**Firefighting drop drone: product brief**

**Who and why**
- Municipal fire brigades, buying in lots by public tender, need to put an extinguishing store on fires that ladders and hoses cannot reach.
- The product is an electric multi-rotor drone that carries one store, drops it on command and returns for the next.

**Load**
- Brigade-issue store: 250 mm diameter, 330 mm long, 20 kg, dropped base first.
- The store stays held if power fails.
- A firefighter loads it with the aircraft standing on the ground.

**Flight**
- Hover with the store for at least 10 minutes.
- Take-off mass with the store: 60 kg at most.
- Landing circle with rotors turning: 3.1 m at most.
- The pilot sees the fire ahead and the target straight below.

**Transport and field work**
- Stowed in a van bay 1.4 m × 1.4 m, under a shelf at 1.0 m.
- Made ready, and batteries changed, without tools.
- Batteries charge on the brigades' existing 44.4 V (12-cell) chargers.
- While the store is loaded, the motors can be cut off by hand from outside, with release and navigation still live.
- A damaged arm can be replaced at the station with hand tools and no soldering.

**Environment**
- Outdoors, in rain and hose drift from above.

**Volume and price**
- 100 aircraft a year.
- Tender price about €30,000, including one set of batteries. Bids are compared on price once the requirements are met, so cost counts for more than the last kilogram.

## Design

**Rotors, the landing circle and the van**

I size for the 60 kg limit: 589 N in hover. The landing circle of 3.1 m caps the rotors. With 70 mm between tips, four rotors could each be 1.24 m across, but a folded blade would then be longer than the part of the arm that folds, and stand up past the joint. Eight would mean two more arms, motors and folds to pay for. I take six, with bought 34 × 11.2 inch folding blades, 864 mm across. Rotor axes stand 935 mm from the centre, so neighbouring tips clear by 71 mm.

Disc area is 6π × 0.432² = 3.5 m². Ideal hover power at 60 kg is 589^1.5 / √(2 × 1.2 × 3.5) = 4.9 kW, or about 8.2 kW from the batteries at 60% overall efficiency. Ten minutes, using 80% of the charge, needs 1.7 kWh. Six 12-cell packs of 7 Ah hold 6 × 7 × 44.4 = 1,865 Wh.

I expect 54 kg loaded, or 88 N a rotor. That takes about 0.93 kW at the shaft and 2,650 rpm: 3.4 N m against the motor's rated 4.1. Full thrust, estimated at 180 N at 3,800 rpm, needs about 6.8 N m against a peak of 8.3. Six rotors then lift twice the loaded weight.

**Where the store goes**

Slung below the hub, the store would have to be lifted 20 kg upward by someone kneeling. I put it in a vertical well through the middle and load it from above. Its centre then lies only some 80 mm below the arms. The well is a rolled aluminium drum, 276 mm outside, with a round door beneath it. The narrowest place is the canopy's opening at 258 mm. In its webbing sling the store is 254 mm across, which leaves 2 mm all round; an opening of 252 mm would pass only the bare store. That is tight, and the store has to be lowered squarely.

**Folding the arms down**

Arms folded upward would stand some 1.25 m high, above the van's shelf, and thrust would try to open their joints. Folded downward, thrust shuts them. The ground then sets the fold's place. The hinge pin is 626 mm up and the arm reaches 565 mm beyond it, so the folded tip clears the floor by 61 mm. A hinge at the hub's edge, 300 mm from the centre, would need 705 mm. I put the fold at 440 mm.

At full thrust the fold sees 180 × 0.495 = 89 N m. The joint's faces press together at the top, and the pin, about 50 mm lower, takes 1.8 kN. In double shear a 6 mm pin carries that at 32 MPa. The 40 × 36 mm carbon tube is most stressed where a side arm leaves its root block: 180 N × 597 mm gives 50 MPa.

On the ground the arm's weight tries to open the joint. About 1.7 kg at the rotor is 8 N m, or 130 N at the latch. A lever and strut, 1.5 mm past dead centre, hold it with about 700 N of preload, an estimate to be tested. A strut of fixed length would need every hole placed to hundredths. Instead a screw with M4 at one end and M4 × 0.5 at the other changes its length by 0.2 mm a turn. A detent pin locks the lever, and the same pin holds the arm folded.

**Hub**

Two plates, 48 mm apart, carry the arms between them, with the packs in bays around the well. Carbon plates of equal thickness would weigh about 45% less, but the price rules here and the mass limit leaves 6 kg. I use 1.9 mm 7075 sheet, laser-cut. Six milled 6061 blocks clamp the arm stubs, each screwed to both plates. Bay walls are routed phenolic laminate, so a chafed lead can't short on them.

At 100 aircraft a year most pieces are cut, milled, turned or printed without tooling. Bus covers and lamp lenses, at 600 a year each, are moulded, which asks for draft and even walls. The canopy is one vacuum-formed ABS sheet; a hand-laid laminate would cost more labour on every aircraft. Its skirt leans 4° so that it leaves the tool. The skids are bent aluminium tube.

**A door that needs no power to stay shut**

The door is hinged behind the well, and a hook holds a roller in front. With the hinge 165 mm and the roller 175 mm from the centre, 20 kg puts 196 × 165 / 340 = 95 N on the hook. A solenoid bolt would have to slide under that load. The hook's seat is instead an arc centred 2.5 mm behind its pivot, so the load turns it shut with 0.24 N m, or about 0.5 at twice the load. The servo stalls at 3.2 N m. The catch is relieved by 3 mm above the hook's toe, so that only the roller bears when the door sags. The store pushes the door open, two torsion springs close it, and the servo latches it again. Even hanging open, the door ends about 46 mm above the ground.

**Camera**

A three-axis gimbal hangs from a tray under the nose. It pans 150° each way and tilts from 30° up to 90° down. Its motors are rated at 0.03 N m. The rolling part, about 0.25 kg, must therefore balance within 10 mm of its axis: 0.25 × 9.81 × 0.01 = 0.025 N m.

**Current, leads and water**

Three copper rings round the well carry pack plus, drive plus and minus. A red plug on the tail joins the two plus rings. Pulling it kills the motors and leaves release and navigation on the pack ring. Each arm has an 80 A fuse and its own plug. Leads run inside the tubes. They lie about 23 mm above the hinge pin, so a fold takes 23 × π/2 = 36 mm, which waves in the tube pay out.

The upper plate follows the canopy's skirt, and grommets close round the leads and sockets that pierce it. Basins under the canopy's two slots drain over the plate's edge. The space between the plates stays vented.

**Building and servicing it**

Blocks, posts and walls go on the lower plate, then the upper plate closes the hub. Drum, ring, release and door follow, then skids, arms and power units, rings and electronics, gimbal, canopy and packs. Propellers go on last, after a powered test.

Packs slide out under the skirt behind panels on quarter-turn studs. For an arm, the red plug and the compass lead are unplugged, and the canopy comes off on two wing screws. The arm's plugs are parted, its signal lead freed from any cable ties on the drum, the fold pin and one latch pin drawn, and the leads pulled out through the stub.

**Check against the brief**

- Store: fits, with 2 mm all round its sling and about 366 mm of depth above the screw heads on the door. Door and hook under 20 kg: to be tested. The store stands base down, but the opening door bears on its rear edge alone and may tip it, so drops must show that it leaves base first.
- Held without power: met by the hook's geometry, since the load turns it shut with 0.24 N m, provided that door and hook pass the test above.
- Loading on the ground: from above, to be tested. The store ends some 35 mm below the canopy's top, so it needs a handle or strap on its upper end. The brief names none, and fingers round its sides would be crushed at the canopy's rim, so I supply a sling for each store, which falls with it and isn't in the model yet. A loop of polyester webbing, 25 mm wide and 1 mm thick, runs twice under the base, and a hoop of the same webbing round the store holds its four risers in place. The loop's two ends are the grips. They reach 140 mm above the store, which keeps the hands about 105 mm above the canopy. Hook-and-loop tape then closes them on each other over the store, so that neither can lie over a wing screw and hold the store back. Before release I must test that no grip wedges in the ring under the drum, or catches on the canopy, as the store falls.
- Hover: 1,492 Wh usable / 7.0 kW = 12.8 minutes at 54 kg; to be tested.
- Take-off mass: 34 + 20 = 54 kg, an estimate until weighed.
- Landing circle: met, 2,734 mm.
- View: met, ahead and straight down, one at a time.
- Stowed: met, 1,175 mm across opposite propeller hubs and 878 mm high at the compass mast.
- No tools for unfolding or batteries: met.
- 44.4 V chargers: met for the nominal voltage; each pack needs an adapter lead from its outlet to the plug of the brigade's chargers, still to be designed. It must also close the pack's own switch, which stays open until the pack is seated. I have to ask the brigades for their chargers' plug and end voltage.
- Motors cut off, release live: met.
- Arm replacement: met from the fold outward, without soldering. A broken stub also needs its rivets drilled out and new ones set. That this can be done with a station's hand tools isn't shown: it must be tried, or screws must replace the rivets.
- Rain and hose drift: to be tested. I claim no protection rating, because the hub is vented.
- Volume: the processes suit 100 a year.
- Price: not costed; parts, labour and six packs must be added up against the €30,000 before any tender. Metal plates, formed canopy, bent skids and bought blades serve it.

The weak spots are my own trades. The skids suit touchdowns of about 0.5 m/s, and a harder drop bends them. Since a bent skid can tip the aircraft with its rotors turning, I count hard landings as missed, and they need stronger skids before release. The energy that a tube takes before it bends grows with its metal, but the energy of a touchdown grows with the square of its speed. Touchdowns at 1 m/s would thus need four times the metal: 6 kg of skids instead of 1.5, or 4.5 of the 6 kg in hand. So thick a tube doesn't fit between the screws of the leg sockets either. I still have to set the hardest landing expected with the store, work out tube, alloy and sockets for it, and drop-test them; the model doesn't have them. The door flexes under the store, which stands on four screw heads in one line and can lean by about 1°, or 1.5° where the sling lies across a head. Countersunk screws, flush with the door, must replace them, and the door's sag under 20 kg has to be worked out.

design.py (build123d, millimetres) builds the pieces and their assembly, and ends with product, the parts list, where each made piece names the folder of its shop programs. Its other words: bodies: what moves as one, the first standing still; joins: how the copies of a body hold; joints: a tree, each at 0 in the pose drawn; stops: copies that meet at the end of a range; loops: pins that close a linkage; springs: their two ends; cables: drawn only; order: each copy with the way it comes from, and how far; show: about six seconds of the product at work; bends: pressed aside as the other moves; carries: the load of its use; yearly: how many are made in a year; spec: the ratings, loads, sizes and flows of such a product; drives: what moves each axis; tools: tool points with their payload; balances: it walks, flies, swims or balances. Part 1 of 4:

FILE: design.py
"""Fire-rescue hexacopter with a drop well. The nose is toward -y."""
import functools
import math

from build123d import *


# ---------------------------------------------------------------- sizes
ARMS = 6
ARM_Z = 655  # axis of the arm tubes above the floor
ROTOR_R = 935
FOLD_R = 440  # parting face of the folds
TUBE_D, TUBE_WALL, TUBE_SEAT = 40, 2, 40.05  # 40 x 36 carbon tube and its bored seats
CABLE_BORE, CABLE_EDGE = 34, 1.5  # and its bevel at the fold
RIVET_D, RIVET_HOLE, RIVET_HEAD, RIVET_BULB = 3.2, 3.3, (6.7, 1.3), 4.6  # blind rivets on both sides clock each tube in each of its clamps

PITCH = {2.5: 0.45, 3: 0.5, 4: 0.7, 5: 0.8, 6: 1}  # ISO metric coarse
CORE = {2.5: 2.05, 3: 2.5, 4: 3.3, 5: 4.2}
CLEAR = {2.5: 2.9, 3: 3.4, 4: 4.5, 5: 5.5, 6: 6.4}
COVE_R, CORNER_R, SLOT_R = 6.5, 3.5, 2  # inside corners left by the cutters
LEAD_IN, TAP_DEPTH, SHORT_TAP = 0.5, 11, 8
PLATE_BREAK, SHEET_BREAK = 0.3, 0.2  # the cut edges of hub plates, ring and door, and of nose panels and seam strip, are broken so much

PLATE_T, WALL_T, HUB_GAP = 1.9, 2, 48
FLOOR_Z, CEILING_Z = ARM_Z - HUB_GAP / 2, ARM_Z + HUB_GAP / 2
BELLY_Z, DECK_Z = FLOOR_Z - PLATE_T, CEILING_Z + PLATE_T
ROOT_R = [300, 352, 352, 300, 352, 352]  # outer face of each root block
EAR_W, NOSE_W, NOSE_Y = 64, 152, 362
NOSE_EAVES, EAR_EAVE, SIDE_EAVE = [(83, 367), (90, 354)], 332, 222  # the upper plate comes within 3 of the skirt, against spray from below
SIDE_ANGLE, SIDE_N = 22.5, 266  # the plates' long edges: their normal and distance
PANEL_N, PANEL_SPAN = 264, (-77, 164)  # outer face of a side panel; its ends along the edge
PANEL_H, PANEL_POSTS, POST_W = 44.6, (-66, 149), 12.7  # a panel comes out under the canopy's skirt
STUD_D, STUD_HOLE, STUD_HEAD, STUD_L, STUD_NECK, RECEPTACLE_D = 5, 5.3, (11, 2.5), 11, 4.2, 8  # captive quarter-turn fasteners
PORT_AT, PORT_WINDOW, PORT_W, PORT_H, PORT_PITCH = -45, (28, 12), 10, 4.5, 18  # USB-C panel socket, behind a window in the panel
PORT_N, PORT_WALL_L, PORT_FLANGE, PORT_BODY = 260, 28, 3.5, (13, 9, 18)  # its wall stands beside the pack
NOSE_T, NOSE_FACE, NOSE_FLAT, NOSE_FLANK, NOSE_BEND, NOSE_R = 1.21, 360.5, 150, 77, 30, 1.5
NOSE_POST_X = 66.5
VENT_L, VENT_W, VENT_PITCH, VENT_AT, VENT_ROWS = 20, 3.5, 8, (26, 52), 5
PACK_L, PACK_W, PACK_H, PACK_GRIP = 168, 104, 45, (44, 16, 8)
PACK_GAP, PACK_AT, PACK_Z = 3.3, 56, FLOOR_Z + PACK_H / 2  # room behind a panel; middles of the packs
PACK_N, NOSE_PACK_Y = PANEL_N - PLATE_T - PACK_GAP - PACK_W / 2, NOSE_FACE - NOSE_T - PACK_GAP - PACK_L / 2
PACK_PAD, PANEL_PAD, SIDE_PADS, NOSE_PAD_X = (40, 12, 4.5), (30, 36, 4.5), (-10, 122), 36  # foam on the bay's ceiling and panel, squeezed by about 30%
PLUG_FLANGE, PLUG_NOSE, PLUG_BACK, PLUG_FLOAT = (15, 25, 2), 9, 10, (0.8, 0.3)  # blind-mate panel plug; it floats further than the pack between its walls
WALL_L, WALL_TAB, WALL_TAB_PITCH, WALL_PLAY = 84, 12, 50, 0.5
SOCKET_L, SOCKET_W, SOCKET_OUT, PLUG_H, POLE_PITCH = 21, 11, 20, 22, 11  # XT90 cable socket
LEAD_HOLE, LEAD_BORE, SOCKET_HOLE, GROMMET_LIP, MEMBRANE_T = 20, 15, 30, 1.5, 1  # grommets; an arm's socket passes its hole, so the arm comes off with its leads
LEAD_AT, PACK_LEAD_AT = {300: (212, 40), 352: (256, 36)}, {300: (212, 40), 352: (222, 34)}  # where leads rise through the plates, along and beside an arm

# Root block, about its outer face
BLOCK_L, BLOCK_W, BLOCK_SEAT = 64, 56, 52
BLOCK_SCREWS = [(x, y) for x in (-57, -7) for y in (-23, 23)]
WINDOW_L, WINDOW_H = 32, 28
SNOUT_L, SNOUT_SCREWS, SNOUT_RIVET = 38, (12, 29), 20
COLLAR_D, FLAT_Z = 45, 23
RIB_W, LUG_Z, CLAMP_Z, SLIT_W = 20, -31.5, -26.5, 1.5
SPOTFACE_D, SPOTFACE = 7.5, 2.5

# Fold, about its parting face
FOLD_ROOT_L, FOLD_SLEEVE_L, SHOULDER_L = 46, 78, 9
ROOT_SCREWS, SLEEVE_SCREWS, ROOT_RIVET, SLEEVE_RIVET = (-40, -31), (55, 70), -34, 30
HINGE_Z, KNUCKLE_R, TONGUE_W, HINGE_PLAY = -29, 6.5, 10, 0.2
FOLD_END, HEEL_X, HEEL_Z, SOLE_L = 90, -16, -40, 13  # folded, the sleeve's sole lies flat on the root's heel
HINGE_PIN, BUSH_D, FORK_ROOF, RELIEF_L = 6, 8, -20.3, 7.6
SLIT_SAW, SLIT_END, SLIT_TOP = 40, 40, -17
ROOT_SAW, ROOT_SLIT, CROSS_SLIT = 80, (-56.5, -40), (-22.5, -48.5)  # the saw's centre for each; the slit ends in a cross slit, short of the hinge's fork
LEVER_PIVOT, KNEE, STRUT_X, PAST_CENTRE = (0, 34), (74, 29), 28, 1.5
LEVER_L = math.dist(LEVER_PIVOT, KNEE)
LEVER_DROP = math.degrees(math.atan2(LEVER_PIVOT[1] - KNEE[1], KNEE[0] - LEVER_PIVOT[0]))
STRUT_PIVOT = (STRUT_X, LEVER_PIVOT[1] - STRUT_X * math.tan(math.radians(LEVER_DROP)) + PAST_CENTRE / math.cos(math.radians(LEVER_DROP)))
STRUT_L = math.dist(KNEE, STRUT_PIVOT)
LUG_R, LUG_W, EYE_W, STRUT_H, FORK_L = 5, 10, 5, 9, 7
# The strut is set by a differential screw, M4 in its fork and M4 x 0.5 in its knee end: a turn lengthens it by 0.2. One turn past its drawn length
# takes up the pins' 0.11 of play and presses the parting faces together with about 700 N; the lever then opens with about 25 N.
FORK_END, KNEE_START, STRUT_TAP, FINE_PITCH = 21, 33, 7.5, 0.5
ADJUSTER_X, ADJUSTER_HEX, ADJUSTER_FLATS, ADJUSTER_NECK = (15, 39), (25.5, 28.5), 6.35, (3, 1.5)
LEVER_W, LEVER_WEB, LEVER_NOSE, LEVER_TAIL, LEVER_ARCH = 15.2, 2.2, -12, 106, (47, 65, 1.5)
LATCH_PIN, LATCH_HOLE, LATCH_HEAD = 3.96, 4, (7, 1.5)
LOCK_ARM, LOCK_PIN, LOCK_HOLES, LOCK_OUT = 35, 3.95, (4.1, 4.2), 24  # safety pin through lever and strut, from the knee
LOCK_AT = (LEVER_L - LOCK_ARM, PAST_CENTRE * LOCK_ARM / STRUT_L)
STOW_ARM, LUG_NOSE = 9, (12, 24, 31)  # the same pin, through lever and root, holds the arm folded; the lug's reach, underside and brow
FOLDED_EYE = (STRUT_PIVOT[1] - HINGE_Z - LEVER_PIVOT[0], HINGE_Z - STRUT_X - LEVER_PIVOT[1])  # from the lever's pivot
FOLDED_RISE = math.atan2(FOLDED_EYE[1], FOLDED_EYE[0]) + math.acos((LEVER_L ** 2 + math.hypot(*FOLDED_EYE) ** 2 - STRUT_L ** 2) / (2 * LEVER_L * math.hypot(*FOLDED_EYE)))
STOW_AT = (LEVER_PIVOT[0] + STOW_ARM * math.cos(FOLDED_RISE), LEVER_PIVOT[1] + STOW_ARM * math.sin(FOLDED_RISE))
CLIP_GROOVE, CLIP_W, PIN_END = 3.2, 0.7, 1.3  # DIN 6799 size 3.2
PIN_GRIP, NUT_WASHER = LEVER_W + HINGE_PLAY, 2

# Power unit, about the rotor's axis where it meets the tube's
MOUNT_D, MOUNT_X, MOUNT_SEAT = 46, (-41, 45), 20
MOUNT_W, MOUNT_DECK = 54, (15, 22)
MOUNT_LUG_END, MOUNT_SCREWS, RIVET_HOLES = 33, (-33, -4, 25), (-7, 10)
MOTOR_SCREWS = [(x, y) for x in (-22, 22) for y in (-22, 22)]
LAMP_BORE, SPIGOT_D, SPIGOT_L = 34, 39, 4
DECK_HOLE, PHASE_HOLE = (32, 20), (30, 14)  # place and diameter
CASE_X, CASE_TOP, CASE_TAIL, CASE_WALL = (-89, 49), 42, 58, 2.5
CASE_RAMP, CASE_CHIN, TAIL_ROOM = (-46, -66), (-76, 32), (-66, 52)
ESC_END, ESC_W = 16, 32
MOTOR_D, BASE_D, BASE_T, STATOR_D, STATOR_Z, STATOR_TEETH = 104, 80, 6, 96, (12, 28), 36
BAND_Z, RIM_Z, SEAT_Z, SEAT_D, RIM_NOTCHES = 8, (30, 38), 46, 46, 18
SHAFT_D, BEARING_D, BEARING_W, BEARING_Z = 12, 28, 8, (3, 26)  # 6001 bearings
HUB_SCREWS = [(x, y) for x in (-11, 11) for y in (-11, 11)]
BLADE_X, HUB_T, HUB_END_R, HUB_BLOCK, CLAMP_BEVEL, HUB_SINK = 35, 10, 13, (41, 34), 2, (7.5, 4)
BLADE_T, BLADE_ROOT_R, BLADE_NECK, BLADE_BOLT_L = 7, 14, 22, 16
SHIM_D, SHIM_T, THRUST_T, SPRING_GAP = 26, 1, 0.3, 0.7  # PTFE below a blade; steel and a disc spring above it
BLADE_GAP = SHIM_T + BLADE_T + THRUST_T + SPRING_GAP
CLAMP_T = BLADE_BOLT_L - BLADE_GAP
# 34 x 11.2 inch blade: distance from the bolt, chord, leading edge, thickness, pitch angle
BLADE_ROWS = [(18, 25, 12.5, 6, 0), (28, 28, 13, 6, 2), (44, 41, 16, 6, 12), (68, 62, 21, 6.5, 19), (105, 74, 25, 6.5, 18), (160, 68, 25, 5.5, 13),
              (240, 55, 22, 4, 9.5), (320, 41, 17, 3, 7.5), (372, 30, 12, 2.2, 6.5), (397, 16, 4, 1.4, 6)]
HUB_ANGLES = [142, 172, 128, 143, 55, 60]
BLADE_ANGLES = [(9, -9), (-7, 7), (0, 0), (-2, 2), (4, -5), (0, 0)]
LENS_D, LENS_L, LENS_WALL, LENS_RIB, LENS_SKIRT, LENS_TAB, DRAFT = 43.4, 25, 2, 1.4, 11, (18, 35, 13), 1
LAMP_BOARD_D, BOARD_T, LAMP_PADS = 38, 1.6, [(2, 4), (-2, 4)]

# Landing gear
LEG_D, LEG_WALL, LEG_BEND_R, LEG_SEAT = 22.225, 2, 55, 22.3
LEG_R, KNEE_Z, SKID_X, SKID_Y = 298, 548, 397, 420
ARCH_H, ARCH_FOOT, ARCH_TOP = 85, 228, 135
SLEEVE_D, SLEEVE_CORE, SLEEVE_L, SLEEVE_RIBS, SLEEVE_Y = 42, 33, 44, 4, (-310, 45, 310)
SKID_Z = SLEEVE_D / 2
BARREL_D, BARREL_L, FLANGE_T, LEG_LUG, LEG_SCREWS = 30, 58, 5, (-26, 20), (-34, -48)
LEG_SCREW_X, SLEEVE_BORE = -19.5, 20.5
FLANGE_HOLES = [(ROOT_R[1] + x - LEG_R, y) for x, y in BLOCK_SCREWS]

# Well, door and release
DRUM_D, DRUM_T, DRUM_TOP, SEAM_ANGLE, SEAM_GAP, STRIP_W, SEAL_GRIP = 276, 0.76, 767, -28, 0.2, 16, 6
RING_TOP, RING_T, RING_D, WELL_D, POST_R, ROD_D = 413, 3.04, 360, 266, 155, 7.938
RING_Z = RING_TOP - RING_T
DOOR_D, DOOR_T, DOOR_GAP, DOOR_TAB, DOOR_HOLES = 300, 3.04, 3, (16, 80), (6, 82, 58)  # the door's tab and holes
DOOR_Z = RING_Z - DOOR_GAP - DOOR_T
DOOR_BUFFER, BUFFER_R, BUFFER_ANGLES = (10, 16, 4.5), 142, (250, 290)  # foam against rattle
DOOR_PIN_Y, DOOR_PIN, DOOR_PIN_L, DOOR_KNUCKLE, KNUCKLE_TAPER = 165, 6, 130, (24, 20), (-20, -36)  # width, thickness
DOOR_PIN_Z = DOOR_Z - DOOR_KNUCKLE[1] / 2
DOOR_SCREWS = (122, 108)  # from the door's middle, for the knuckle behind and the catch in front
DOOR_FORK, FORK_SCREWS = (40, -7, 25, -16), [(-12, 18), (12, 18)]  # width, front, back, bottom
FORK_RELIEF, FORK_CORNERS = 5, [(side * (DOOR_KNUCKLE[0] / 2 - 1.3), DOOR_KNUCKLE[1] / 2 - 1.3) for side in (-1, 1)]
# Two torsion springs shut the door behind the store: 1.3 N m together against its 0.9, and 2.9 N m when it is open
SPRING_WIRE, SPRING_TURNS, SPRING_PITCH, SPRING_LEG, SPRING_RISE, SPRING_FREE = 2.5, 12, 2.6, 50, 14, 70
SPRING_R = (DOOR_KNUCKLE[1] - SPRING_WIRE) / 2
SPRING_HEEL = (RING_Z - DOOR_PIN_Z - (SPRING_R + SPRING_WIRE / 2) * math.cos(math.radians(SPRING_RISE))) / math.sin(math.radians(SPRING_RISE))
ARBOR_D, ARBOR_L, ARBOR_WASHER = 13, 35, (18, 1.6)
HOOK_Y, HOOK_Z, HOOK_W, HOOK_HUB, HOOK_BUSH, HOOK_R = -175, 432, 8, (8, 9), 10, 13
ROLLER_D, ROLLER_BORE, ROLLER_W, CATCH, CATCH_SLOT = 16, 5, 5, (16, 10), (5.6, 10)  # a 625 bearing under the door's tab; the catch's width and thickness
CATCH_RELIEF = (3, 32, 6, 3)  # start, end, ramps and depth: the catch clears the hook's toe as the loaded door sags, so that only the roller bears
ROLLER_Z = DOOR_Z - CATCH[1] / 2
SEAT_OFF, SEAT_ARC, TOE_SLOPE, TOE_L, HOOK_SHANK = 2.5, 18, 20, 11, (-17, -9)
CREST_TURN, CREST_LIFT = 16, -0.13  # the hook's and the door's angle as the roller passes the seat's crest
HORN_D, HORN_Z, HORN_PITCH, HORN_SINK = 22, (12.1, 15.6), 17, (6, 3.2)  # the servo's output disc
SERVO_X, SERVO_MOUNT, MOUNT_FEET = HOOK_W / 2 + HORN_Z[1], (34, 41, 6), (-13, 13)  # width, top, thickness
HOOK_POST, POST_FEET = (28, 9, 8), (-9, 9)  # width, top, thickness
RADAR, RADAR_R, RADAR_ANGLE, RADAR_SCREWS = (30, 45, 56), 193, -43.5, (-14, 14)

CANOPY_Z, CANOPY_TOP, CANOPY_WALL, SKIRT_DRAFT, SKIRT_TRIM, CREASE_R = 677, 775, 2.4, 4, 12, 6
CANOPY_PLAN = [(87, 372), (103, 341), (198, 263), (202, 222), (279, 40), (284, 0)]  # a quarter
CANOPY_FACETS = [(90, 200, 15), (90, 240, 26.5), (45, 178, 21), (21, 153, 23.5), (0, 150, 21)]  # bearing, distance at the top, slope
OPENING_D, LIP_H, LIP_DRAFT = 262, 16, 8
RECESS_PLAN, RECESS_Z, RECESS_DRAFT = [(74, 342), (102, 304), (76, 286)], 708, 12
RECESS_SLOT, LINK_Y = (138, 22), 312
BASIN, BASIN_WALL, BASIN_FLOOR, BASIN_SEAL, SEAL_FITTED = (156, 48, 12), 6, 2, 5, 3.7  # a sealed basin under each slot
BASIN_H, BASIN_SCREWS = RECESS_Z - CANOPY_WALL - SEAL_FITTED - DECK_Z, [(-67, 15), (67, 15)]
SPOUT_W, SPOUT_H, SPOUT_END, BASIN_LEAD_Z = 16, 8, 365, 9  # it drains over the plate's edge
LINK_X, LINK_BODY, LINK_SCREWS, LINK_SOCKET_H, LINK_PLUG_H, LINK_NOSE = -47, (40, 20), (-13, 13), 30, 24, 14
LINK_RISE, LINK_PITCH, LINK_TOP, COMPASS_LEAD_X = (52, 4), 10, 776, 5  # where the link's pair of leads leaves the slot
SWITCH_X, SWITCH_HOLE, SWITCH_L, SWITCH_POST = 40, 13.6, 14, (20, 2.5)  # the avionics switch stands in the nose's slot
NOTCH_L, NOTCH_SPANS = 90, {300: (-38, 38), 352: (-102, 38)}  # where the skirt steps over the plates' ears
CANOPY_SCREWS, RIM_SQUEEZE = (120, 300), 2.2

# Antennas and mast
AERIAL_R, SADDLE_L, SADDLE_D, SADDLE_EAR, SADDLE_GAP, SADDLE_SINK = 380, 26, 48, (29, 6), 1, (6, 3)
CUP_D, CUP_Z, HELIX_D, HELIX_TOP = 27, (34, 55), 21, 98
WHIP_R, WHIP_D, WHIP_L, WHIP_TONGUE = 345, 8, 60, (14, 6)
MAST_ARM, MAST_R, MAST_D, MAST_L, MAST_FOOT_D, MAST_FOOT_H = 2, 361, 6, 170, 13, 48
PUCK_Z, PUCK_D, PUCK_H, PUCK_SOCKET = 862, 66, 16, -16
MAST_SEAT = PUCK_Z - MAST_L - DECK_Z

# Camera tray and gimbal
TRAY_Z, TRAY_T, TRAY_W, TRAY_Y, TRAY_CUT = 500, 3, 160, (-356, -228), 14
TRAY_RODS = [(x, y) for x in (-57, 57) for y in (-345, -240)]
BALL_Y, BALL_Z, BALL_D, BALL_W, BALL_WALL = -309, 391, 84, 56, 2.5
DAMPERS, DAMPER_H, DAMPER_HOLE = [(x, y) for x in (-44, 44) for y in (-24, 24)], 21, 8
GIMBAL_PLATE_Z = TRAY_Z - DAMPER_H - WALL_T
GM_D, GM_L, GM_BORE, GM_PITCH = 28, 14, 6, 18  # 2208 gimbal motor
PAN_Z = GIMBAL_PLATE_Z - BALL_Z - GM_L  # the pan motor's lower face above the ball's centre
ROLL_RISE, ROLL_AT, POD_D, PAN_FOOT = 38, 50, 36, 51
YOKE_R, YOKE_W, CHEEK_X, CHEEK_D = (44.5, 48.5), 16, 29, 58
GLASS_D, GLASS_T, GLASS_Y, CAMERA = 32, 2, -38, (18, 40, 30)
BALL_SCREW_Z = 22
TILT_SEAT, TILT_SEAT_L, TILT_PIN_HOLE = 9.03, 4, 9.3  # reamed for a 684 bearing and for the head of its pin, both glued
TILT_HEAD, TILT_SHOULDER_D, TILT_JOURNAL_D, TILT_CHAMFER = (9.2, 11.5), 5.2, 4.005, 0.3  # the journal is 4 k5; the shoulder meets the inner ring only
TILT_SHOULDER_Z = TILT_HEAD[1] + CHEEK_X - BALL_W / 2
PAN_POSE, TILT_POSE = -30, 25

# Electrics under the canopy
BUS_R, BUS_T, BUS_TAB, INSULATOR_L = (149, 161), 1.9, (34, 16), 10
LUG_X, MINUS_Y, PLUS_Y, END_TAB_Y, TAB_END, CLINCH_HOLE = 171, 24, 50, 15, 9, 6.35  # the leads' lugs are screwed to M5 clinch nuts in the rings' tabs; a fuse clears the minus ring however it is turned
PACK_PLUS, DRIVE_PLUS, MINUS = range(3)
BUS_Z = [DECK_Z + INSULATOR_L + i * (INSULATOR_L + BUS_T) for i in range(3)]
LUGS = {"Lead lug": (5.3, 10, 1.2, 6.4, 19), "Fuse lug": (8.4, 13, 1.2, 6.4, 19), "Link lug": (5.3, 13, 2.5, 10, 27), "Board lug": (5.3, 10, 0.8, 4.5, 19)}  # hole, palm, its thickness, sleeve, length
FUSE, FUSE_HOLE, FUSE_BUSH = (22, 22, 10), 8.2, (13, 1.5)
COVER_Z, COVER_R, COVER_T, COVER_ARC = BUS_Z[MINUS] + BUS_T + INSULATOR_L, (139.2, 194), 2, 59.8
COVER_SLOTS, END_SLOTS = [(26, 11), (PLUS_Y, 8)], [(END_TAB_Y, 11), (0, 4)]  # place and width; none lets a finger in
COVER_DRAFT, SLOT_DRAFT = 3, 0.6  # in the slots, the mould shuts on itself at the skirt's angle
POST_WASHER, SEAL_WASHER = 1, (8, 1.2, 1)  # EPDM under a wing screw: diameter, free and fitted thickness
CANOPY_POST_L = CANOPY_TOP - CANOPY_WALL - POST_WASHER - COVER_Z - COVER_T
POWER_BOARD, POWER_BOARD_Y, POWER_BOARD_HOLES, STANDOFF_L = (126, 76), -240, [(x, y) for x in (-58, 58) for y in (-33, 33)], 10
BOARD_INPUT, INPUT_PITCH, BOARD_SWITCH = (27, -32), 3.96, (-27, -34)
BOARD_OUTLETS = {name: (x, 31) for name, x in (("GIMBAL", -47), ("RADIO", -32), ("SERVO", -19), ("BUS HUB", 8.5), ("FLIGHT CONTROLLER", 25), ("BACKUP", 44))}
SIGNAL_PLUGS = {"Signal plug": 8, "USB plug": 9.5, "Data plug": 11, "Supply plug": 14, "Coax plug": 4}  # widths; each latches only in its own socket
SIGNAL, USB, DATA, SUPPLY, COAX = SIGNAL_PLUGS
AVIONICS_R = 226
AVIONICS = {"Flight controller": (210, (54, 72, 18), [[SIGNAL, USB, DATA], [SUPPLY, SUPPLY]]), "Bus hub": (330, (44, 66, 14), [[SIGNAL] * 6, [SIGNAL] * 6, [SIGNAL] * 4 + [SUPPLY]]),
            "Radio": (30, (50, 72, 20), [[COAX, COAX, USB, DATA, DATA, SUPPLY]]), "Satellite receiver": (150, (44, 60, 16), [[COAX, COAX, SIGNAL]])}  # bearing, size, rows of sockets
PAD_T, SIGNAL_T, SIGNAL_H, SIGNAL_SUNK, SIGNAL_PITCH, SIGNAL_GAP = 3, 5, 7, 3, 10, 2
TIES, TIE_AT, TIE_ARC, TIE_OUT, TIE_Z = 6, 17, 2.5, 13, (729, 760.9)  # they hold the loom on the drum
GIMBAL_BOX, GIMBAL_BOX_X, TRAY_HOLE_X, TRAY_HOLE = (24, 32, 8), 22, -22, 12

UP, DOWN = (Align.CENTER, Align.CENTER, Align.MIN), (Align.CENTER, Align.CENTER, Align.MAX)
X, Y, Z = Vector(1, 0, 0), Vector(0, 1, 0), Vector(0, 0, 1)


# ---------------------------------------------------------------- helpers
def polar(r, angle):
    return r * math.cos(math.radians(angle)), r * math.sin(math.radians(angle))


def facing(point, normal):
    """A place on a face, with z pointing out of it."""
    return Plane(origin=point, z_dir=normal).location


def spot(at, x=0, y=0, z=0):
    return (at * Pos(x, y, z)).position


def lifted(p, z):
    return Vector(p.X, p.Y, z)


def way(at, direction):
    return (at * Pos(direction)).position - at.position


def rounded_run(corners, closed=False):
    """Straights and arcs through corners (point, radius): each is (start, end) or (start, middle, end)."""
    runs = []
    for i, (p, r) in enumerate(corners):
        if r and (closed or 0 < i < len(corners) - 1):
            a, b = (corners[i - 1][0] - p).normalized(), (corners[(i + 1) % len(corners)][0] - p).normalized()
            half = math.radians(a.get_angle(b)) / 2
            runs.append((p + a * (r / math.tan(half)), p + (a + b).normalized() * (r / math.sin(half) - r), p + b * (r / math.tan(half))))
        else:
            runs.append((p,))
    out = []
    for this, after in zip(runs, runs[1:] + (runs[:1] if closed else [])):
        out += [this] * (len(this) == 3) + [(this[-1], after[0])] * ((this[-1] - after[0]).length > 1e-6)
    return out


def wire_of(runs):
    return Wire([Edge.make_line(*r) if len(r) == 2 else Edge.make_three_point_arc(*r) for r in runs])


def outline(*corners):
    """A face through corners (u, v) or (u, v, radius)."""
    return Face(wire_of(rounded_run([(Vector(c[0], c[1]), c[2] if len(c) > 2 else 0) for c in corners], closed=True)))


def both_sides(half):
    return [*half, *[(-c[0], *c[1:]) for c in reversed(half) if c[0]]]


def four_quarters(quarter):
    return both_sides([*quarter, *[(c[0], -c[1], *c[2:]) for c in reversed(quarter) if c[1]]])


def bore(d, depth):
    Cylinder(d / 2, depth, align=DOWN, mode=Mode.SUBTRACT)


def lead_in(d, size=LEAD_IN):
    Cone(d / 2, d / 2 + size, size, align=DOWN, mode=Mode.SUBTRACT)


def tapped(d, depth):
    """A blind thread, with its core hole three pitches deeper."""
    bore(d, depth)
    bore(CORE[d], depth + 3 * PITCH[d])


def clamp_holes(points, width):
    """Across a slit lug, from +y: a spot face, a clearance hole in the near ear and M4 in the far one."""
    with Locations(*[facing((x, width / 2, z), Y) for x, z in points]):
        bore(4, width)
        bore(CLEAR[4], width / 2)
        Cylinder(SPOTFACE_D / 2, 2 * SPOTFACE, mode=Mode.SUBTRACT)
        Cylinder(SPOTFACE_D / 2, TUBE_D, align=UP, mode=Mode.SUBTRACT)


def rivet_holes(places):
    """Across a collar or tube that lies along x."""
    with Locations(*[facing((x, MOUNT_W / 2, 0), Y) for x in places]):
        bore(RIVET_HOLE, MOUNT_W)


def collar_section(d, ribs):
    """A round collar with ribs (width, height reached), blended in."""
    with BuildSketch(Plane.YZ) as section:
        Circle(d / 2)
        for width, reach in ribs:
            with Locations((0, reach / 2)):
                Rectangle(width, abs(reach))
        fillet([v for v in section.vertices() if abs(math.hypot(v.X, v.Y) - d / 2) < 1e-4 and abs(v.Y) > 1], COVE_R)
    return section.sketch


def slit(x0, x1, top):
    with Locations(((x0 + x1) / 2, 0, top)):
        Box(x1 - x0 + 2, SLIT_W, TUBE_D, align=DOWN, mode=Mode.SUBTRACT)


def upright(point, normal):
    """A place on a wall, with z pointing out of it and y up."""
    return Plane(origin=point, x_dir=Z.cross(normal), z_dir=normal).location


def arm_frame(k):
    """x along arm k, z = 0 on its axis."""
    return Rot(0, 0, 360 / ARMS * k) * Pos(0, 0, ARM_Z)


def nose_side(k):
    """+1 or -1: on which side of a slanted arm the nose or tail lies."""
    return {1: 1, 2: -1, 4: 1, 5: -1}.get(k, 0)


def pack_side(k):
    """+1 or -1: on which side of an arm a pack's leads come up."""
    return nose_side(k) or -1


# A side bay's frame: x out through its panel, y along the panel toward the slanted arm, z = 0 at mid-height.
SIDE_BAYS = [Pos(0, 0, ARM_Z) * Rot(0, 0, turn + side * SIDE_ANGLE) * Rot(90 - 90 * side, 0, 0) for turn in (0, 180) for side in (-1, 1)]
END_BAYS = [Pos(0, 0, ARM_Z) * Rot(0, 0, turn) for turn in (270, 90)]
PORT_BAYS, PACK_ARMS = (0, 3), (0, 1, 3, 4, 5, 2)  # each bay feeds the bus rings beside one arm
BAYS = SIDE_BAYS + END_BAYS
PACKS = [bay * Pos(PACK_N, PACK_AT, 0) for bay in SIDE_BAYS] + [bay * Pos(NOSE_PACK_Y, 0, 0) * Rot(0, 0, 90) for bay in END_BAYS]
PACK_BACKS = [(PACK_N - PACK_W / 2, PACK_AT)] * len(SIDE_BAYS) + [(NOSE_PACK_Y - PACK_L / 2, 0)] * len(END_BAYS)
WALL_OFF = WALL_PLAY + WALL_T / 2
WALLS = [pack * Pos(0, side * (PACK_L / 2 + WALL_OFF), 0) for pack in PACKS[:4] for side in (-1, 1)]
WALLS += [pack * Pos(side * (PACK_W / 2 + WALL_OFF), -20, 0) * Rot(0, 0, 90) for pack in PACKS[4:] for side in (-1, 1)]
BACK_WALLS = [bay * Pos(n - WALL_T / 2, t, 0) * Rot(0, 0, 90) for bay, (n, t) in zip(BAYS, PACK_BACKS)]
POSTS = [bay * Pos(PANEL_N - PLATE_T - POST_W / 2, t, 0) for bay in SIDE_BAYS for t in PANEL_POSTS]
POSTS += [bay * Pos(NOSE_FACE - NOSE_T - POST_W / 2, side * NOSE_POST_X, 0) for bay in END_BAYS for side in (-1, 1)]
PORT_WALLS = [upright(spot(SIDE_BAYS[i], PORT_N, PORT_AT), way(SIDE_BAYS[i], X)) for i in PORT_BAYS]
WELL_POSTS = [polar(POST_R, 360 / ARMS * k) for k in range(ARMS)]
BASINS = [Rot(0, 0, turn) * Pos(0, LINK_Y, DECK_Z) for turn in (0, 180)]  # tail, nose; y points outward


def on_plan(at):
    """The same place seen from above: on z = 0, upright."""
    along = way(at, X)
    return Pos(at.position.X, at.position.Y) * Rot(0, 0, math.degrees(math.atan2(along.Y, along.X)))


ROOT_HOLES = [on_plan(arm_frame(k) * Pos(ROOT_R[k] + x, y)) for k in range(ARMS) for x, y in BLOCK_SCREWS]
ARM_SOCKETS = [on_plan(arm_frame(k) * Pos(ROOT_R[k] - BLOCK_L - SOCKET_OUT, 0)) for k in range(ARMS)]
PACK_HOLES = [on_plan(arm_frame(k) * Pos(x, y * pack_side(k))) for k in range(ARMS) for x, y in [PACK_LEAD_AT[ROOT_R[k]]]]
LEAD_HOLES = [on_plan(arm_frame(k) * Pos(x, y * (nose_side(k) or 1))) for k in range(ARMS) for x, y in [LEAD_AT[ROOT_R[k]]]]


# ---------------------------------------------------------------- hub
def hub_sketch(eaves=False):
    """What the two hub plates have in common. With eaves, the edge follows the canopy's skirt, and is notched only under the basins' spouts."""
    side, slant, half = math.radians(SIDE_ANGLE), math.radians(360 / ARMS), EAR_W / 2
    ear = lambda r, y: (r * math.cos(slant) - y * math.sin(slant), r * math.sin(slant) + y * math.cos(slant))
    heel = (SIDE_N - half * math.sin(slant - side)) / math.cos(slant - side)
    quarter = [(NOSE_W / 2, NOSE_Y, 4), (*ear(ROOT_R[1] - WALL_PLAY, half), 3), (*ear(ROOT_R[1] - WALL_PLAY, -half), 3), (*ear(heel, -half), CORNER_R),
               ((SIDE_N - half * math.sin(side)) / math.cos(side), half, CORNER_R), (ROOT_R[0] - WALL_PLAY, half, 3)]
    if eaves:
        nose = [(SPOUT_W / 2 + 2, NOSE_Y, 1), (SPOUT_W / 2 + 2, NOSE_EAVES[0][1], 1), *[(*p, 3) for p in NOSE_EAVES]]
        flank = [(*ear(EAR_EAVE, -half), CORNER_R), ((SIDE_N - SIDE_EAVE * math.sin(side)) / math.cos(side), SIDE_EAVE, COVE_R)]
        quarter = nose + quarter[1:3] + flank + quarter[4:]
    with BuildSketch() as plate:
        add(outline(*four_quarters(quarter)))
        Circle(DRUM_D / 2 + 0.1, mode=Mode.SUBTRACT)
        with Locations(*ROOT_HOLES, *map(on_plan, POSTS), *[Pos(p) for p in WELL_POSTS]):
            Circle(CLEAR[4] / 2, mode=Mode.SUBTRACT)
        with Locations(*LEAD_HOLES):
            Circle(LEAD_HOLE / 2, mode=Mode.SUBTRACT)
        with PolarLocations(DRUM_D / 2, 1, SEAM_ANGLE):
            Rectangle(2 * DRUM_T + 0.4, STRIP_W + 1, mode=Mode.SUBTRACT)  # the drum's seam strip passes here
        with Locations(*[on_plan(wall * Pos(side * WALL_TAB_PITCH / 2, 0)) for wall in WALLS + BACK_WALLS for side in (-1, 1)], *[on_plan(at * Pos(0, 0, -WALL_T / 2)) for at in PORT_WALLS]):
            SlotCenterToCenter(WALL_TAB, WALL_T + 0.2, mode=Mode.SUBTRACT)
    return plate.sketch


def make_lower_plate():
    with BuildPart() as plate:
        extrude(hub_sketch(), amount=PLATE_T)
        with Locations(*TRAY_RODS):
            Hole(CLEAR[3] / 2)
    return plate.part


def make_upper_plate():
    with BuildPart() as plate:
        extrude(hub_sketch(eaves=True), amount=PLATE_T)
        with BuildSketch():
            with Locations(*ARM_SOCKETS):
                Circle(SOCKET_HOLE / 2)
            with Locations(*PACK_HOLES):
                Circle(LEAD_HOLE / 2)
            with Locations(*[Pos(x, POWER_BOARD_Y + y) for x, y in POWER_BOARD_HOLES], *[on_plan(at * Pos(p)) for at in BASINS for p in BASIN_SCREWS]):
                Circle(CLEAR[3] / 2)
            with Locations(*[(LINK_X + x, LINK_Y) for x in LINK_SCREWS]):
                Circle(CLEAR[4] / 2)
        extrude(amount=PLATE_T, mode=Mode.SUBTRACT)
    return plate.part


def tabbed_wall(length, tabs):
    """A wall between the hub plates, with a tab into each at these places."""
    with BuildSketch() as wall:
        Rectangle(length, HUB_GAP)
        with Locations(*[(x, 0) for x in tabs]):
            RectangleRounded(WALL_TAB, HUB_GAP + 2 * (PLATE_T - 0.3), 0.8)
            with GridLocations(WALL_TAB, HUB_GAP, 2, 2):
                Circle(1, mode=Mode.SUBTRACT)  # reliefs at the tabs' roots
    return wall.sketch


def make_bay_wall():
    with BuildPart() as wall:
        with BuildSketch():
            add(tabbed_wall(WALL_L, (-WALL_TAB_PITCH / 2, WALL_TAB_PITCH / 2)))
            with GridLocations(WALL_L / 2 - 4, 0, 2, 1):
                Circle(HUB_GAP / 4, mode=Mode.SUBTRACT)
        extrude(amount=WALL_T)
    return wall.part


def make_plug_wall():  # a pack's plug floats in it
    with BuildPart() as wall:
        with BuildSketch():
            add(tabbed_wall(WALL_L, (-WALL_TAB_PITCH / 2, WALL_TAB_PITCH / 2)))
            with Locations((0, PACK_Z - ARM_Z)):
                RectangleRounded(SOCKET_W + 2 * PLUG_FLOAT[0], SOCKET_L + 2 * PLUG_FLOAT[1], SLOT_R, mode=Mode.SUBTRACT)
        extrude(amount=WALL_T)
    return wall.part


def make_port_wall():
    with BuildPart() as wall:
        with BuildSketch():
            add(tabbed_wall(PORT_WALL_L, (0,)))
            with Locations((0, PACK_Z - ARM_Z)):
                SlotOverall(PORT_W, PORT_H, mode=Mode.SUBTRACT)
                with GridLocations(PORT_PITCH, 0, 2, 1):
                    Circle(CLEAR[2.5] / 2, mode=Mode.SUBTRACT)
        extrude(amount=WALL_T)
    return wall.part


def side_panel(port):
    with BuildPart() as panel:
        with BuildSketch():
            with Locations((sum(PANEL_SPAN) / 2, 0)):
                RectangleRounded(PANEL_SPAN[1] - PANEL_SPAN[0], PANEL_H, 1)
            with Locations(*[(t, 0) for t in PANEL_POSTS]):
                Circle(STUD_HOLE / 2, mode=Mode.SUBTRACT)
            if port:
                with Locations((PORT_AT, 0)):
                    SlotOverall(*PORT_WINDOW, mode=Mode.SUBTRACT)
        extrude(amount=PLATE_T)
    return panel.part


def make_side_panel():
    return side_panel(False)


def make_port_panel():
    return side_panel(True)


def make_nose_panel():
    """Outer face on z = 0, the flanks bent up."""
    outer, bend = NOSE_R + NOSE_T, math.radians(NOSE_BEND)
    flank = lambda r, s: (NOSE_FLAT / 2 + r * math.sin(bend) + s * math.cos(bend), outer - r * math.cos(bend) + s * math.sin(bend))
    knee = lambda r: (NOSE_FLAT / 2 + r * math.tan(bend / 2), outer - r, r)
    with BuildPart() as panel:
        with BuildSketch(Plane.XZ):
            half = [knee(outer), flank(outer, NOSE_FLANK), flank(NOSE_R, NOSE_FLANK), knee(NOSE_R)]
            add(outline(*both_sides(half)))
        extrude(amount=PANEL_H / 2, both=True)
        with GridLocations(2 * NOSE_POST_X, 0, 2, 1):
            Hole(STUD_HOLE / 2)
        for side in (-1, 1):
            x, z = flank(outer, 0)
            with BuildSketch(Plane((side * x, 0, z), x_dir=(side * math.cos(bend), 0, math.sin(bend)), z_dir=(-side * math.sin(bend), 0, math.cos(bend)))):
                with Locations(*[(s, 0) for s in VENT_AT]), GridLocations(0, VENT_PITCH, 1, VENT_ROWS):
                    SlotOverall(VENT_L, VENT_W)
            extrude(amount=2 * NOSE_T, both=True, mode=Mode.SUBTRACT)
    return panel.part


def make_panel_post():
    with BuildPart() as post:
        Box(POST_W, POST_W, HUB_GAP)
        with Locations(*[facing(Z * side * HUB_GAP / 2, Z * side) for side in (-1, 1)]):
            tapped(4, TAP_DEPTH)
        with Locations(facing((POST_W / 2, 0, PACK_Z - ARM_Z), X)):
            bore(RECEPTACLE_D, POST_W)
    return post.part


def pillar(length, thread):
    """A round bar, faced, chamfered and tapped at both ends."""
    with BuildPart() as bar:
        Cylinder(ROD_D / 2, length, align=UP)
        chamfer(bar.edges().filter_by(GeomType.CIRCLE), 0.3)
        with Locations(facing((0, 0, length), Z), facing((0, 0, 0), -Z)):
            tapped(thread, TAP_DEPTH)
    return bar.part


def make_hub_spacer():
    return pillar(HUB_GAP, 4)


def make_drum_post():
    return pillar(BELLY_Z - RING_TOP, 4)


def make_tray_rod():
    return pillar(BELLY_Z - TRAY_Z - TRAY_T, 3)


def make_root_block():
    with BuildPart() as block:
        with Locations((-BLOCK_L / 2, 0, 0)):
            Box(BLOCK_L, BLOCK_W, HUB_GAP)
        fillet(block.edges().filter_by(Axis.X), 1)
        extrude(collar_section(COLLAR_D, [(RIB_W, LUG_Z)]), amount=SNOUT_L)
        with Locations(facing(X * SNOUT_L, X)):
            bore(TUBE_SEAT, SNOUT_L + BLOCK_SEAT)
            bore(CABLE_BORE, SNOUT_L + BLOCK_L)
            lead_in(TUBE_SEAT)
        with BuildSketch(Plane.XZ):
            with Locations((-BLOCK_L / 2, 0)):
                RectangleRounded(WINDOW_L, WINDOW_H, COVE_R)
        extrude(amount=BLOCK_W, both=True, mode=Mode.SUBTRACT)
        with Locations(*[facing((x, y, side * HUB_GAP / 2), Z * side) for x, y in BLOCK_SCREWS for side in (-1, 1)]):
            tapped(4, TAP_DEPTH)
        clamp_holes([(x, CLAMP_Z) for x in SNOUT_SCREWS], RIB_W)
        rivet_holes([SNOUT_RIVET])
        slit(-BLOCK_L, SNOUT_L, 0)
    return block.part


# ---------------------------------------------------------------- folds
def fork_room():
    return Plane.YZ * Pos(0, FORK_ROOF) * outline(*both_sides([((TONGUE_W + HINGE_PLAY) / 2, 0, SLOT_R), ((TONGUE_W + HINGE_PLAY) / 2, -RIB_W)]))


def ear_rooms():
    near, far = TONGUE_W / 2, RIB_W
    return Sketch([Plane.YZ * Pos(0, FORK_ROOF) * outline((side * near, 0, SLOT_R), (side * near, -RIB_W), (side * far, -RIB_W), (side * far, 0)) for side in (-1, 1)])


def make_fold_root():
    low, high, lug_top = HINGE_Z - KNUCKLE_R, HINGE_Z + KNUCKLE_R, LEVER_PIVOT[1] + LUG_R
    lug_end, (reach, under, brow) = ROOT_SCREWS[1] + 5.5, LUG_NOSE
    with BuildPart() as root:
        section = collar_section(COLLAR_D, [(RIB_W, HEEL_Z), (LUG_W, lug_top)])
        extrude(section, amount=-FOLD_ROOT_L)
        with BuildSketch(Plane.YZ):  # ears and lug stand out beyond the parting face
            with Locations((0, HINGE_Z)):
                Rectangle(RIB_W, 2 * KNUCKLE_R)
            with Locations((0, (under + lug_top) / 2)):
                Rectangle(LUG_W, lug_top - under)
        extrude(amount=reach)
        with BuildSketch(Plane.XZ):
            add(outline((-FOLD_ROOT_L, FLAT_Z), (-FOLD_ROOT_L, LUG_Z), (lug_end, LUG_Z, 2), (lug_end, -FLAT_Z, CORNER_R), (HEEL_X, -FLAT_Z, CORNER_R), (HEEL_X, HEEL_Z, 4), (-KNUCKLE_R, HEEL_Z),
                        (-KNUCKLE_R, low), (KNUCKLE_R, low, KNUCKLE_R - 2), (KNUCKLE_R, high, KNUCKLE_R - 2), (0, high), (0, under), (reach, under, 4), (reach, brow, 4), (2, lug_top, LUG_R),
                        (-4, lug_top, LUG_R), (-11, FLAT_Z, CORNER_R)))
        extrude(amount=COLLAR_D, both=True, mode=Mode.INTERSECT)
        with Locations(facing(-X * FOLD_ROOT_L, -X)):
            bore(TUBE_SEAT, FOLD_ROOT_L - SHOULDER_L)
            bore(CABLE_BORE, FOLD_ROOT_L)
            lead_in(TUBE_SEAT)
        with Locations(facing((0, 0, 0), X)):
            lead_in(CABLE_BORE, CABLE_EDGE)  # the leads bend over this edge
        extrude(fork_room(), amount=KNUCKLE_R, both=True, mode=Mode.SUBTRACT)  # its back wall runs on as the heel
        with Locations(facing((0, RIB_W / 2, HINGE_Z), Y)):
            bore(HINGE_PIN + 0.02, RIB_W)
        with Locations(facing((LEVER_PIVOT[0], LUG_W / 2, LEVER_PIVOT[1]), Y)):
            bore(LATCH_HOLE, LUG_W)
        with Locations(facing((STOW_AT[0], LUG_W / 2, STOW_AT[1]), Y)):
            bore(LOCK_HOLES[1], LUG_W)
        clamp_holes([(x, CLAMP_Z) for x in ROOT_SCREWS], RIB_W)
        rivet_holes([ROOT_RIVET])
        with Locations(facing((ROOT_SLIT[0], 0, ROOT_SLIT[1]), Y), facing((CROSS_SLIT[0], 0, CROSS_SLIT[1]), X)):
            Cylinder(ROOT_SAW / 2, SLIT_W, mode=Mode.SUBTRACT)
    return root.part


def make_fold_sleeve():
    low, high, eye_top = HINGE_Z - KNUCKLE_R, HINGE_Z + KNUCKLE_R, STRUT_PIVOT[1] + LUG_R
    lug_start, tip = SLEEVE_SCREWS[0] - 7, KNUCKLE_R - HINGE_PLAY
    with BuildPart() as sleeve:
        extrude(collar_section(COLLAR_D, [(RIB_W, low), (EYE_W, eye_top)]), amount=FOLD_SLEEVE_L)
        with BuildSketch(Plane.YZ):  # the tongue
            with Locations((0, HINGE_Z)):
                Rectangle(TONGUE_W, 2 * KNUCKLE_R)
        extrude(amount=-KNUCKLE_R)
        with BuildSketch(Plane.XZ):
            add(outline((0, FLAT_Z), (0, high), (-tip, high, KNUCKLE_R - 2), (-tip, low, tip), (SOLE_L, low, 2), (SOLE_L + 5, -FLAT_Z, CORNER_R), (lug_start, -FLAT_Z, CORNER_R),
                        (lug_start, LUG_Z, 2), (FOLD_SLEEVE_L, LUG_Z), (FOLD_SLEEVE_L, FLAT_Z), (STRUT_X + LUG_R, FLAT_Z, CORNER_R), (STRUT_X + LUG_R, eye_top, LUG_R),
                        (STRUT_X - LUG_R, eye_top, LUG_R), (STRUT_X - LUG_R, FLAT_Z, CORNER_R)))
        extrude(amount=COLLAR_D, both=True, mode=Mode.INTERSECT)
        with Locations(facing(X * FOLD_SLEEVE_L, X)):
            bore(TUBE_SEAT, FOLD_SLEEVE_L - SHOULDER_L)
            bore(CABLE_BORE, FOLD_SLEEVE_L)
            lead_in(TUBE_SEAT)
        with Locations(facing((0, 0, 0), -X)):
            lead_in(CABLE_BORE, CABLE_EDGE)
        extrude(ear_rooms(), amount=RELIEF_L, dir=X, mode=Mode.SUBTRACT)
        with Locations(facing((0, TONGUE_W / 2, HINGE_Z), Y)):
            bore(BUSH_D, TONGUE_W)
        with Locations(facing((STRUT_X, EYE_W / 2, STRUT_PIVOT[1]), Y)):
            bore(LATCH_HOLE - 0.02, EYE_W)
        clamp_holes([(x, CLAMP_Z) for x in SLEEVE_SCREWS], RIB_W)
        rivet_holes([SLEEVE_RIVET])
        with BuildSketch(Plane.XZ):  # the slit runs out with the saw's radius
            with Locations((SLIT_END + FOLD_SLEEVE_L / 2, SLIT_TOP - SLIT_SAW / 2)):
                SlotCenterToCenter(FOLD_SLEEVE_L, SLIT_SAW)
        extrude(amount=SLIT_W / 2, both=True, mode=Mode.SUBTRACT)
    return sleeve.part


def make_latch_lever():
    """About its pivot, x toward the knee. Its web rests on the sleeve's eye."""
    web, top, (near, far, arch) = LUG_R + PAST_CENTRE, LUG_R + PAST_CENTRE + LEVER_WEB, LEVER_ARCH
    with BuildPart() as lever:
        with BuildSketch(Plane.XZ):
            add(outline((LEVER_NOSE, top, 1), (-LUG_R, -LUG_R, 4), (near - 5, -LUG_R, 4), (near, arch, 4), (far, arch, 4), (far + 5, -LUG_R, 4), (LEVER_L + 5, -LUG_R, 4),
                        (LEVER_L + 11, web, 4), (LEVER_TAIL - 8, web, 6), (LEVER_TAIL, web + 3, 0.8), (LEVER_TAIL - 1, top + 3, 0.8), (LEVER_TAIL - 9, top, 4)))
        extrude(amount=LEVER_W / 2, both=True)
        with Locations((LEVER_L / 2, 0, web)):
            Box(2 * LEVER_TAIL, LUG_W + HINGE_PLAY, 20, align=DOWN, mode=Mode.SUBTRACT)
        with Locations(*[facing((x, LEVER_W / 2, 0), Y) for x in (0, LEVER_L)]):
            bore(LATCH_HOLE, LEVER_W)
        with Locations(*[facing((x, LEVER_W / 2, z), Y) for x, z in (LOCK_AT, (STOW_ARM, 0))]):
            bore(LOCK_HOLES[0], LEVER_W)
    return lever.part


def make_strut_fork():
    """The strut's inner end, about the sleeve's eye, x toward the knee."""
    half = STRUT_H / 2
    with BuildPart() as fork:
        with BuildSketch(Plane.XZ):
            add(outline((-half, -half, half), (FORK_END, -half), (FORK_END, half), (-half, half, half)))
            Circle((LATCH_HOLE + 0.03) / 2, mode=Mode.SUBTRACT)
            with Locations((STRUT_L - LOCK_ARM, 0)):
                Circle(LOCK_HOLES[1] / 2, mode=Mode.SUBTRACT)
        extrude(amount=LUG_W / 2, both=True)
        Box(2 * FORK_L, EYE_W + HINGE_PLAY, 2 * STRUT_H, mode=Mode.SUBTRACT)
        with Locations(facing(X * FORK_END, X)):
            tapped(4, STRUT_TAP)
    return fork.part


def make_latch_strut():
    """The strut's knee end, in the fork's frame."""
    half = STRUT_H / 2
    with BuildPart() as strut:
        with BuildSketch(Plane.XZ):
            add(outline((KNEE_START, -half), (STRUT_L + half, -half, half), (STRUT_L + half, half, half), (KNEE_START, half)))
            with Locations((STRUT_L, 0)):
                Circle(LATCH_HOLE / 2, mode=Mode.SUBTRACT)
        extrude(amount=LUG_W / 2, both=True)
        with Locations(facing(X * KNEE_START, -X)):
            bore(4, STRUT_TAP)
            bore(4 - FINE_PITCH, STRUT_TAP + 3 * FINE_PITCH)
    return strut.part

def make_strut_adjuster():
    """Along z, at its distances from the eye: the coarse thread below the hexagon, the fine one above."""
    (start, end), (low, high), (neck, relief) = ADJUSTER_X, ADJUSTER_HEX, ADJUSTER_NECK
    with BuildPart() as screw:
        with BuildSketch(Plane.XZ):
            Polygon((0, start), (1.5, start), (2, start + 0.5), (2, low - relief), (neck / 2, low - relief), (neck / 2, high + relief), (2, high + relief), (2, end - 0.5), (1.5, end), (0, end), align=None)
        revolve(axis=Axis.Z)
        with BuildSketch(Plane.XY.offset(low)):
            RegularPolygon(ADJUSTER_FLATS / 2, 6, major_radius=False)
        extrude(amount=high - low)
    return screw.part


def make_latch_pin():
    """Under its head at z = 0, the shank toward -z."""
    length = PIN_GRIP + CLIP_W + PIN_END
    with BuildPart() as pin:
        Cylinder(LATCH_HEAD[0] / 2, LATCH_HEAD[1], align=UP)
        Cylinder(LATCH_PIN / 2, length, align=DOWN)
        chamfer(pin.edges().group_by(Axis.Z)[0], 0.3)
        with BuildSketch(Plane.XY.offset(-PIN_GRIP)):
            Circle(LATCH_PIN)
            Circle(CLIP_GROOVE / 2, mode=Mode.SUBTRACT)
        extrude(amount=-CLIP_W, mode=Mode.SUBTRACT)
    return pin.part


# ---------------------------------------------------------------- power units
def make_motor_mount():
    (inner, outer), (under, top) = MOUNT_X, MOUNT_DECK
    cove_z = under - COVE_R
    cove_y = math.sqrt((MOUNT_D / 2 + COVE_R) ** 2 - cove_z ** 2)
    with BuildPart() as mount:
        with BuildSketch(Plane.YZ):  # the deck, coved into the collar
            Polygon(*both_sides([(0, 0), (cove_y, cove_z), (MOUNT_W / 2, under), (MOUNT_W / 2, top)]), align=None)
            with Locations((-cove_y, cove_z), (cove_y, cove_z)):
                Circle(COVE_R, mode=Mode.SUBTRACT)
        extrude(amount=outer)
        extrude(mount.faces().sort_by(Axis.X)[0], amount=-inner)
        extrude(Pos(inner, 0, 0) * collar_section(MOUNT_D, [(RIB_W, LUG_Z)]), amount=outer - inner)
        with BuildSketch(Plane.XZ):
            add(outline((inner, top), (inner, LUG_Z), (MOUNT_LUG_END, LUG_Z, 2), (MOUNT_LUG_END, -FLAT_Z - 0.5, CORNER_R), (outer, -FLAT_Z - 0.5), (outer, top)))
        extrude(amount=MOUNT_W, both=True, mode=Mode.INTERSECT)
        with Locations(facing(X * outer, X)):
            Cylinder(SPIGOT_D / 2, SPIGOT_L, align=UP)
        with Locations(facing(X * inner, -X)):
            bore(TUBE_SEAT, MOUNT_SEAT - inner)
            bore(LAMP_BORE, outer - inner + SPIGOT_L)
            lead_in(TUBE_SEAT)
        with Locations(*[facing((x, y, under), Z) for x, y in MOTOR_SCREWS]):
            bore(8, TUBE_D)  # the motor screws' heads go up these slots
            Cylinder(CLEAR[4] / 2, top, align=UP, mode=Mode.SUBTRACT)
        with Locations((DECK_HOLE[0], 0, top)):
            bore(DECK_HOLE[1], top)
        rivet_holes(RIVET_HOLES)
        clamp_holes([(x, CLAMP_Z) for x in MOUNT_SCREWS], RIB_W)
        slit(inner, outer + SPIGOT_L, 0)
    return mount.part


def case_side():
    (tail, front), floor = CASE_X, MOUNT_DECK[1]
    with BuildSketch(Plane.XZ) as side:
        add(outline((front, floor), (front, CASE_TOP, 2), (CASE_RAMP[0], CASE_TOP, COVE_R), (CASE_RAMP[1], CASE_TAIL, 3), (tail, CASE_TAIL, 3), (tail, CASE_CHIN[1], 3), (CASE_CHIN[0], floor, 3)))
    return side.sketch


def case_pocket():
    """With a boss round each motor screw."""
    (tail, front), half = CASE_X, MOUNT_W / 2 - CASE_WALL
    bosses = [c for x, y in MOTOR_SCREWS if y > 0 for c in ((x - 6, half, CORNER_R), (x - 5, y - 5.5, 4), (x + 5, y - 5.5, 4), (x + 6, half, CORNER_R))]
    edge = [(tail + CASE_WALL, half, COVE_R), *bosses, (front - 2 * CASE_WALL, half, COVE_R)]
    return Pos(0, 0, MOUNT_DECK[1]) * outline(*edge, *[(x, -y, r) for x, y, r in reversed(edge)])


def tail_pocket():
    """Room for the capacitors."""
    start, end, half = CASE_X[0] + CASE_WALL, TAIL_ROOM[0], MOUNT_W / 2 - CASE_WALL
    return Pos(0, 0, MOUNT_DECK[1]) * outline((start, -half, COVE_R), (end, -half, COVE_R), (end, half, COVE_R), (start, half, COVE_R))


def make_controller_housing():
    floor = MOUNT_DECK[1]
    with BuildPart() as case:
        extrude(case_side(), amount=MOUNT_W / 2, both=True)
        extrude(case_pocket(), amount=CASE_TOP - CASE_WALL - floor, dir=Z, mode=Mode.SUBTRACT)
        extrude(tail_pocket(), amount=TAIL_ROOM[1] - floor, dir=Z, mode=Mode.SUBTRACT)
        with Locations(*[(x, y, CASE_TOP) for x, y in MOTOR_SCREWS]):
            bore(CLEAR[4], CASE_TOP)
        with Locations((PHASE_HOLE[0], 0, CASE_TOP)):
            bore(PHASE_HOLE[1], CASE_WALL)
    return case.part


def hub_outline():
    reach = BLADE_X + HUB_END_R
    return outline(*four_quarters([(HUB_BLOCK[0] / 2 + 3, HUB_BLOCK[1] / 2, 10), (reach, HUB_END_R - 2, HUB_END_R - 2)]))


def make_propeller_hub():
    with BuildPart() as hub:
        with BuildSketch():
            add(hub_outline())
        extrude(amount=HUB_T)
        with Locations((0, 0, HUB_T)):
            Box(*HUB_BLOCK, BLADE_GAP, align=UP)  # its ends stop the folded blades
        with Locations((0, 0, HUB_T + BLADE_GAP)):
            bore(SHAFT_D + 0.03, HUB_T + BLADE_GAP)
            with Locations(*HUB_SCREWS):
                bore(CLEAR[4], HUB_T + BLADE_GAP)
        with Locations((-BLADE_X, 0, HUB_T), (BLADE_X, 0, HUB_T)):
            bore(5, HUB_T)
    return hub.part


def make_propeller_clamp():
    with BuildPart() as clamp:
        with BuildSketch():
            add(hub_outline())
        extrude(amount=CLAMP_T)
        chamfer(clamp.edges().group_by(Axis.Z)[-1], CLAMP_BEVEL)
        with Locations(*[(x, y, CLAMP_T) for x, y in HUB_SCREWS]):
            CounterBoreHole(CLEAR[4] / 2, HUB_SINK[0] / 2, HUB_SINK[1])
        with Locations((-BLADE_X, 0, CLAMP_T), (BLADE_X, 0, CLAMP_T)):
            bore(HINGE_PIN + 0.02, CLAMP_T)
    return clamp.part


def lens_body(inset):
    """The lamp's cap without its tab, from the open end along z."""
    r, length, lean = LENS_D / 2 - inset, LENS_L - inset, math.tan(math.radians(DRAFT))
    with BuildPart() as body:
        with BuildSketch(Plane.XZ):
            add(outline((0, 0), (r + LENS_SKIRT * lean, 0), (r - (length - LENS_SKIRT) * lean, length, LENS_L - LENS_SKIRT - inset), (0, length)))
        revolve(axis=Axis.Z)
    return body.part


def lens_outside():
    width, reach, height = LENS_TAB
    with BuildPart() as lens:
        add(lens_body(0))
        with BuildSketch():
            with Locations((0, -reach / 2)):
                RectangleRounded(width, reach, 4)
        extrude(amount=height, taper=DRAFT)
        fillet(lens.edges(Select.NEW).filter_by(lambda e: e.center().Z > 1), LENS_WALL / 3)
    return lens.part


def make_lamp_lens():
    width, reach, height = LENS_TAB
    with BuildPart() as lens:
        add(lens_outside())
        add(lens_body(LENS_WALL + 0.2), mode=Mode.SUBTRACT)
        with BuildPart(mode=Mode.SUBTRACT) as pocket:  # the tab is cored out
            with BuildSketch():
                with Locations((0, -reach / 2)):
                    RectangleRounded(width - 2 * LENS_RIB, reach - 2 * LENS_RIB, 4 - LENS_RIB)
            extrude(amount=height - LENS_RIB, taper=DRAFT)
            Cone(LENS_D / 2, LENS_D / 2 + 0.3, height, align=UP, mode=Mode.SUBTRACT)
            fillet([e for e in pocket.edges() if e.center().Z > 1], LENS_WALL / 3)
    return lens.part


def make_lamp_board():
    with BuildPart() as board:
        Cylinder(LAMP_BOARD_D / 2, BOARD_T, align=UP)
    return board.part


# ---------------------------------------------------------------- landing gear
def skid_corners():
    """The right skid, from its front socket to its rear one."""
    x, y = polar(LEG_R, 360 / ARMS)
    arch_x = SKID_X - (SKID_X - x) * ARCH_H / (KNEE_Z - SKID_Z)
    half = [(x, y, BELLY_Z), (x, y, KNEE_Z), (SKID_X, SKID_Y, SKID_Z), (SKID_X, ARCH_FOOT, SKID_Z), (arch_x, ARCH_TOP, SKID_Z + ARCH_H)]
    return [Vector(x, -y, z) for x, y, z in half] + [Vector(p) for p in reversed(half)]


def make_skid():
    corners = skid_corners()
    with BuildPart() as skid:
        with BuildSketch(Plane(corners[0], z_dir=-Z)):
            Circle(LEG_D / 2)
            Circle(LEG_D / 2 - LEG_WALL, mode=Mode.SUBTRACT)
        sweep(path=wire_of(rounded_run([(p, LEG_BEND_R) for p in corners])))
    return skid.part


def make_skid_sleeve():
    pitch = SLEEVE_L / SLEEVE_RIBS
    ribs = [c for i in range(SLEEVE_RIBS) for z in [(i + 0.5) * pitch - SLEEVE_L / 2] for r in [SLEEVE_D / 2 - 1.5 * (i in (0, SLEEVE_RIBS - 1))]
            for c in ((SLEEVE_CORE / 2, z - 4.2), (r, z - 3, 2), (r, z + 3, 2), (SLEEVE_CORE / 2, z + 4.2))]
    with BuildPart() as sleeve:
        with BuildSketch(Plane.XZ):
            add(outline((SLEEVE_BORE / 2, -SLEEVE_L / 2), (SLEEVE_CORE / 2 - 2, -SLEEVE_L / 2), *ribs, (SLEEVE_CORE / 2 - 2, SLEEVE_L / 2), (SLEEVE_BORE / 2, SLEEVE_L / 2)))
        revolve(axis=Axis.Z)
    return sleeve.part
